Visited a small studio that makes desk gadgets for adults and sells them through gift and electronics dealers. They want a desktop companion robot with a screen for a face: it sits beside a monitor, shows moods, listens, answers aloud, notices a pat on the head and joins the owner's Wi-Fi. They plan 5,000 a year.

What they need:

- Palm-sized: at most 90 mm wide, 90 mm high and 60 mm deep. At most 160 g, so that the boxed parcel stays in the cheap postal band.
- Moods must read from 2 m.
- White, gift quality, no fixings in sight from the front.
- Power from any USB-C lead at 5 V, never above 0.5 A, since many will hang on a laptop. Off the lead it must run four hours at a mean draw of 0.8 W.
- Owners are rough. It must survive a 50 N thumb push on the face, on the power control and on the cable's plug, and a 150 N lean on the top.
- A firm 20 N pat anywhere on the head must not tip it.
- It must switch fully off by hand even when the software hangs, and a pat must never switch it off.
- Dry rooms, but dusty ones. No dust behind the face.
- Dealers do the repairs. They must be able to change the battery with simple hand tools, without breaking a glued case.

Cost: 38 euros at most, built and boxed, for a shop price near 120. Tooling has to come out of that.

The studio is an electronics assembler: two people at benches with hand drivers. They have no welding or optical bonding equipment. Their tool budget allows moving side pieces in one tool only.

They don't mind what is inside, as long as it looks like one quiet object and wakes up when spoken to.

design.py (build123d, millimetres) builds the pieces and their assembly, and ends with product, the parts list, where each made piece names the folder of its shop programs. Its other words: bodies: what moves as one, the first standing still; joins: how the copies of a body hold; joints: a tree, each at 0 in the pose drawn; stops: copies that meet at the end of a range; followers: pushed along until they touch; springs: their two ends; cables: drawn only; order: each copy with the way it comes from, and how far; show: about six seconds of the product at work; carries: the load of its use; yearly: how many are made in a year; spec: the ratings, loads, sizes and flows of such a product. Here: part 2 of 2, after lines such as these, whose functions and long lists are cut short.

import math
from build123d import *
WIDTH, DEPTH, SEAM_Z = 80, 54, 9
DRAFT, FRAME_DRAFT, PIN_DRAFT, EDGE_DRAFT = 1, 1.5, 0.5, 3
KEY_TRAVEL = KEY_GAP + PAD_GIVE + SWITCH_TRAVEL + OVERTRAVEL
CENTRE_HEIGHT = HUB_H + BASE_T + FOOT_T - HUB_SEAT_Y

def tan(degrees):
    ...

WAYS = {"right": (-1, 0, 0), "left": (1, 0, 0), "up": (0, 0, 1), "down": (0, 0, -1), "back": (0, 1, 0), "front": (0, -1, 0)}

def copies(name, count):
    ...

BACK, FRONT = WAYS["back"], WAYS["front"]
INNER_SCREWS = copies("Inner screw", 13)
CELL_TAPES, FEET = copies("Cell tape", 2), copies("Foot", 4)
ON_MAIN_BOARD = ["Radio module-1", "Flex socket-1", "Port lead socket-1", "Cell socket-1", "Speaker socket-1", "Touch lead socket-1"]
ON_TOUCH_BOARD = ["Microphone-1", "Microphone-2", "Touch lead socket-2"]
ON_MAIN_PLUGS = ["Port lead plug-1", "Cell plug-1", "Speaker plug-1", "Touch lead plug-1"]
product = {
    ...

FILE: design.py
    "order": [
        {"group": "main board", "steps": [{"put": ["Main board-1"]}, {"put": ON_MAIN_BOARD, "from": BACK, "travel": 10}]},
        {"group": "port board", "steps": [
            {"put": ["Port board-1"]}, {"put": ["USB socket-1"], "from": BACK, "travel": 10},
            {"put": ["Switch-1", "Switch plunger-1"], "from": BACK, "travel": 10}, {"put": ["Port lead socket-2"], "from": FRONT, "travel": 10}]},
        {"group": "touch board", "steps": [
            {"put": ["Touch board-1"]}, {"put": ON_TOUCH_BOARD, "from": WAYS["down"], "travel": 10},
            {"put": ["Touch lead plug-2"], "from": [0, -tan(DRAFT), -1], "travel": 10},
            {"put": copies("Microphone mesh", 2), "from": WAYS["up"], "travel": 10}, {"put": ["Touch tape-1"], "from": WAYS["up"], "travel": 10}]},
        {"group": "cell", "steps": [{"put": ["Cell-1"]}, {"put": CELL_TAPES, "from": [0, -1, -tan(DRAFT)], "travel": 35}]},  # stuck under it, and the tabs folded over
        {"group": "key", "steps": [{"put": ["Key cap-1"]}, {"put": ["Key pad-1"], "from": FRONT, "travel": 10}]},
        {"group": "rear", "steps": [
            {"put": ["Rear shell-1"]},
            {"put": ["Speaker gasket-1"], "from": FRONT, "travel": 50},
            {"put": ["@key"], "from": FRONT, "travel": 50},
            {"put": ["Key spring-1"], "from": FRONT, "travel": 50},
            {"put": ["@port board"], "from": FRONT, "travel": 50},
            {"put": INNER_SCREWS[7:11], "from": FRONT, "travel": 50},
            {"put": ["Speaker-1"], "from": FRONT, "travel": 50},
            {"put": INNER_SCREWS[11:], "from": FRONT, "travel": 50},
            {"put": ["Port lead plug-2"], "from": FRONT, "travel": 50},
            {"put": ["@touch board"], "path": [[0, 0, -2], [0, -45, 0]]},
            {"put": ["@cell"], "path": [[0, 0, 1], [0, -45, 0]]}]},
        {"put": ["Front frame-1"]},
        {"put": ["Lens tape-1"], "from": FRONT, "travel": 10},
        {"put": ["Lens-1"], "from": FRONT, "travel": 10},
        {"put": ["Display gasket-1"], "from": BACK, "travel": 30},
        {"put": ["Display-1", *copies("Lit eye pixels", 2), "Lit smile pixels-1"], "from": BACK, "travel": 30},
        {"put": ["Display cushion-1"], "from": BACK, "travel": 30},
        {"put": ["Carrier-1"], "from": BACK, "travel": 30},
        {"put": INNER_SCREWS[:4], "from": BACK, "travel": 30},
        {"put": ["@main board"], "from": BACK, "travel": 30},
        {"put": INNER_SCREWS[4:7], "from": BACK, "travel": 30},
        {"put": ON_MAIN_PLUGS, "from": BACK, "travel": 15},  # the shell stands at the frame's lower edge; 3.3 V stays off until the key is pressed
        {"put": ["@rear"], "from": BACK, "travel": 30},
        {"put": copies("Case screw", 4), "from": BACK, "travel": 45},
        {"put": ["Base-1"], "from": WAYS["down"], "travel": 10},
        {"put": FEET, "from": WAYS["down"], "travel": 10},
    ],
    "carries": [{"on": ["Rear shell-1"], "newtons": 20}],  # a firm pat on the head
    "show": [{"move": {"key": KEY_TRAVEL}, "seconds": 1}, {"light": True, "seconds": 1}, {"move": {"key": 0}, "seconds": 1}, {"light": True, "seconds": 3}],
    "spec": {"size": [WIDTH, DEPTH, CENTRE_HEIGHT + WIDTH / 2], "volts": 5, "watts": 0.8, "run_hours": 4,
             "grams": 152,
             # a thumb's full push on key, plug and lens, and a hand that leans on the top
             "loads": [{"joint": "key", "newtons": 50}, {"on": "USB socket-1", "newtons": 50, "way": FRONT},
                       {"on": "Lens-1", "newtons": 50, "way": BACK}, {"on": "Rear shell-1", "newtons": 150, "way": WAYS["down"]}]},
}
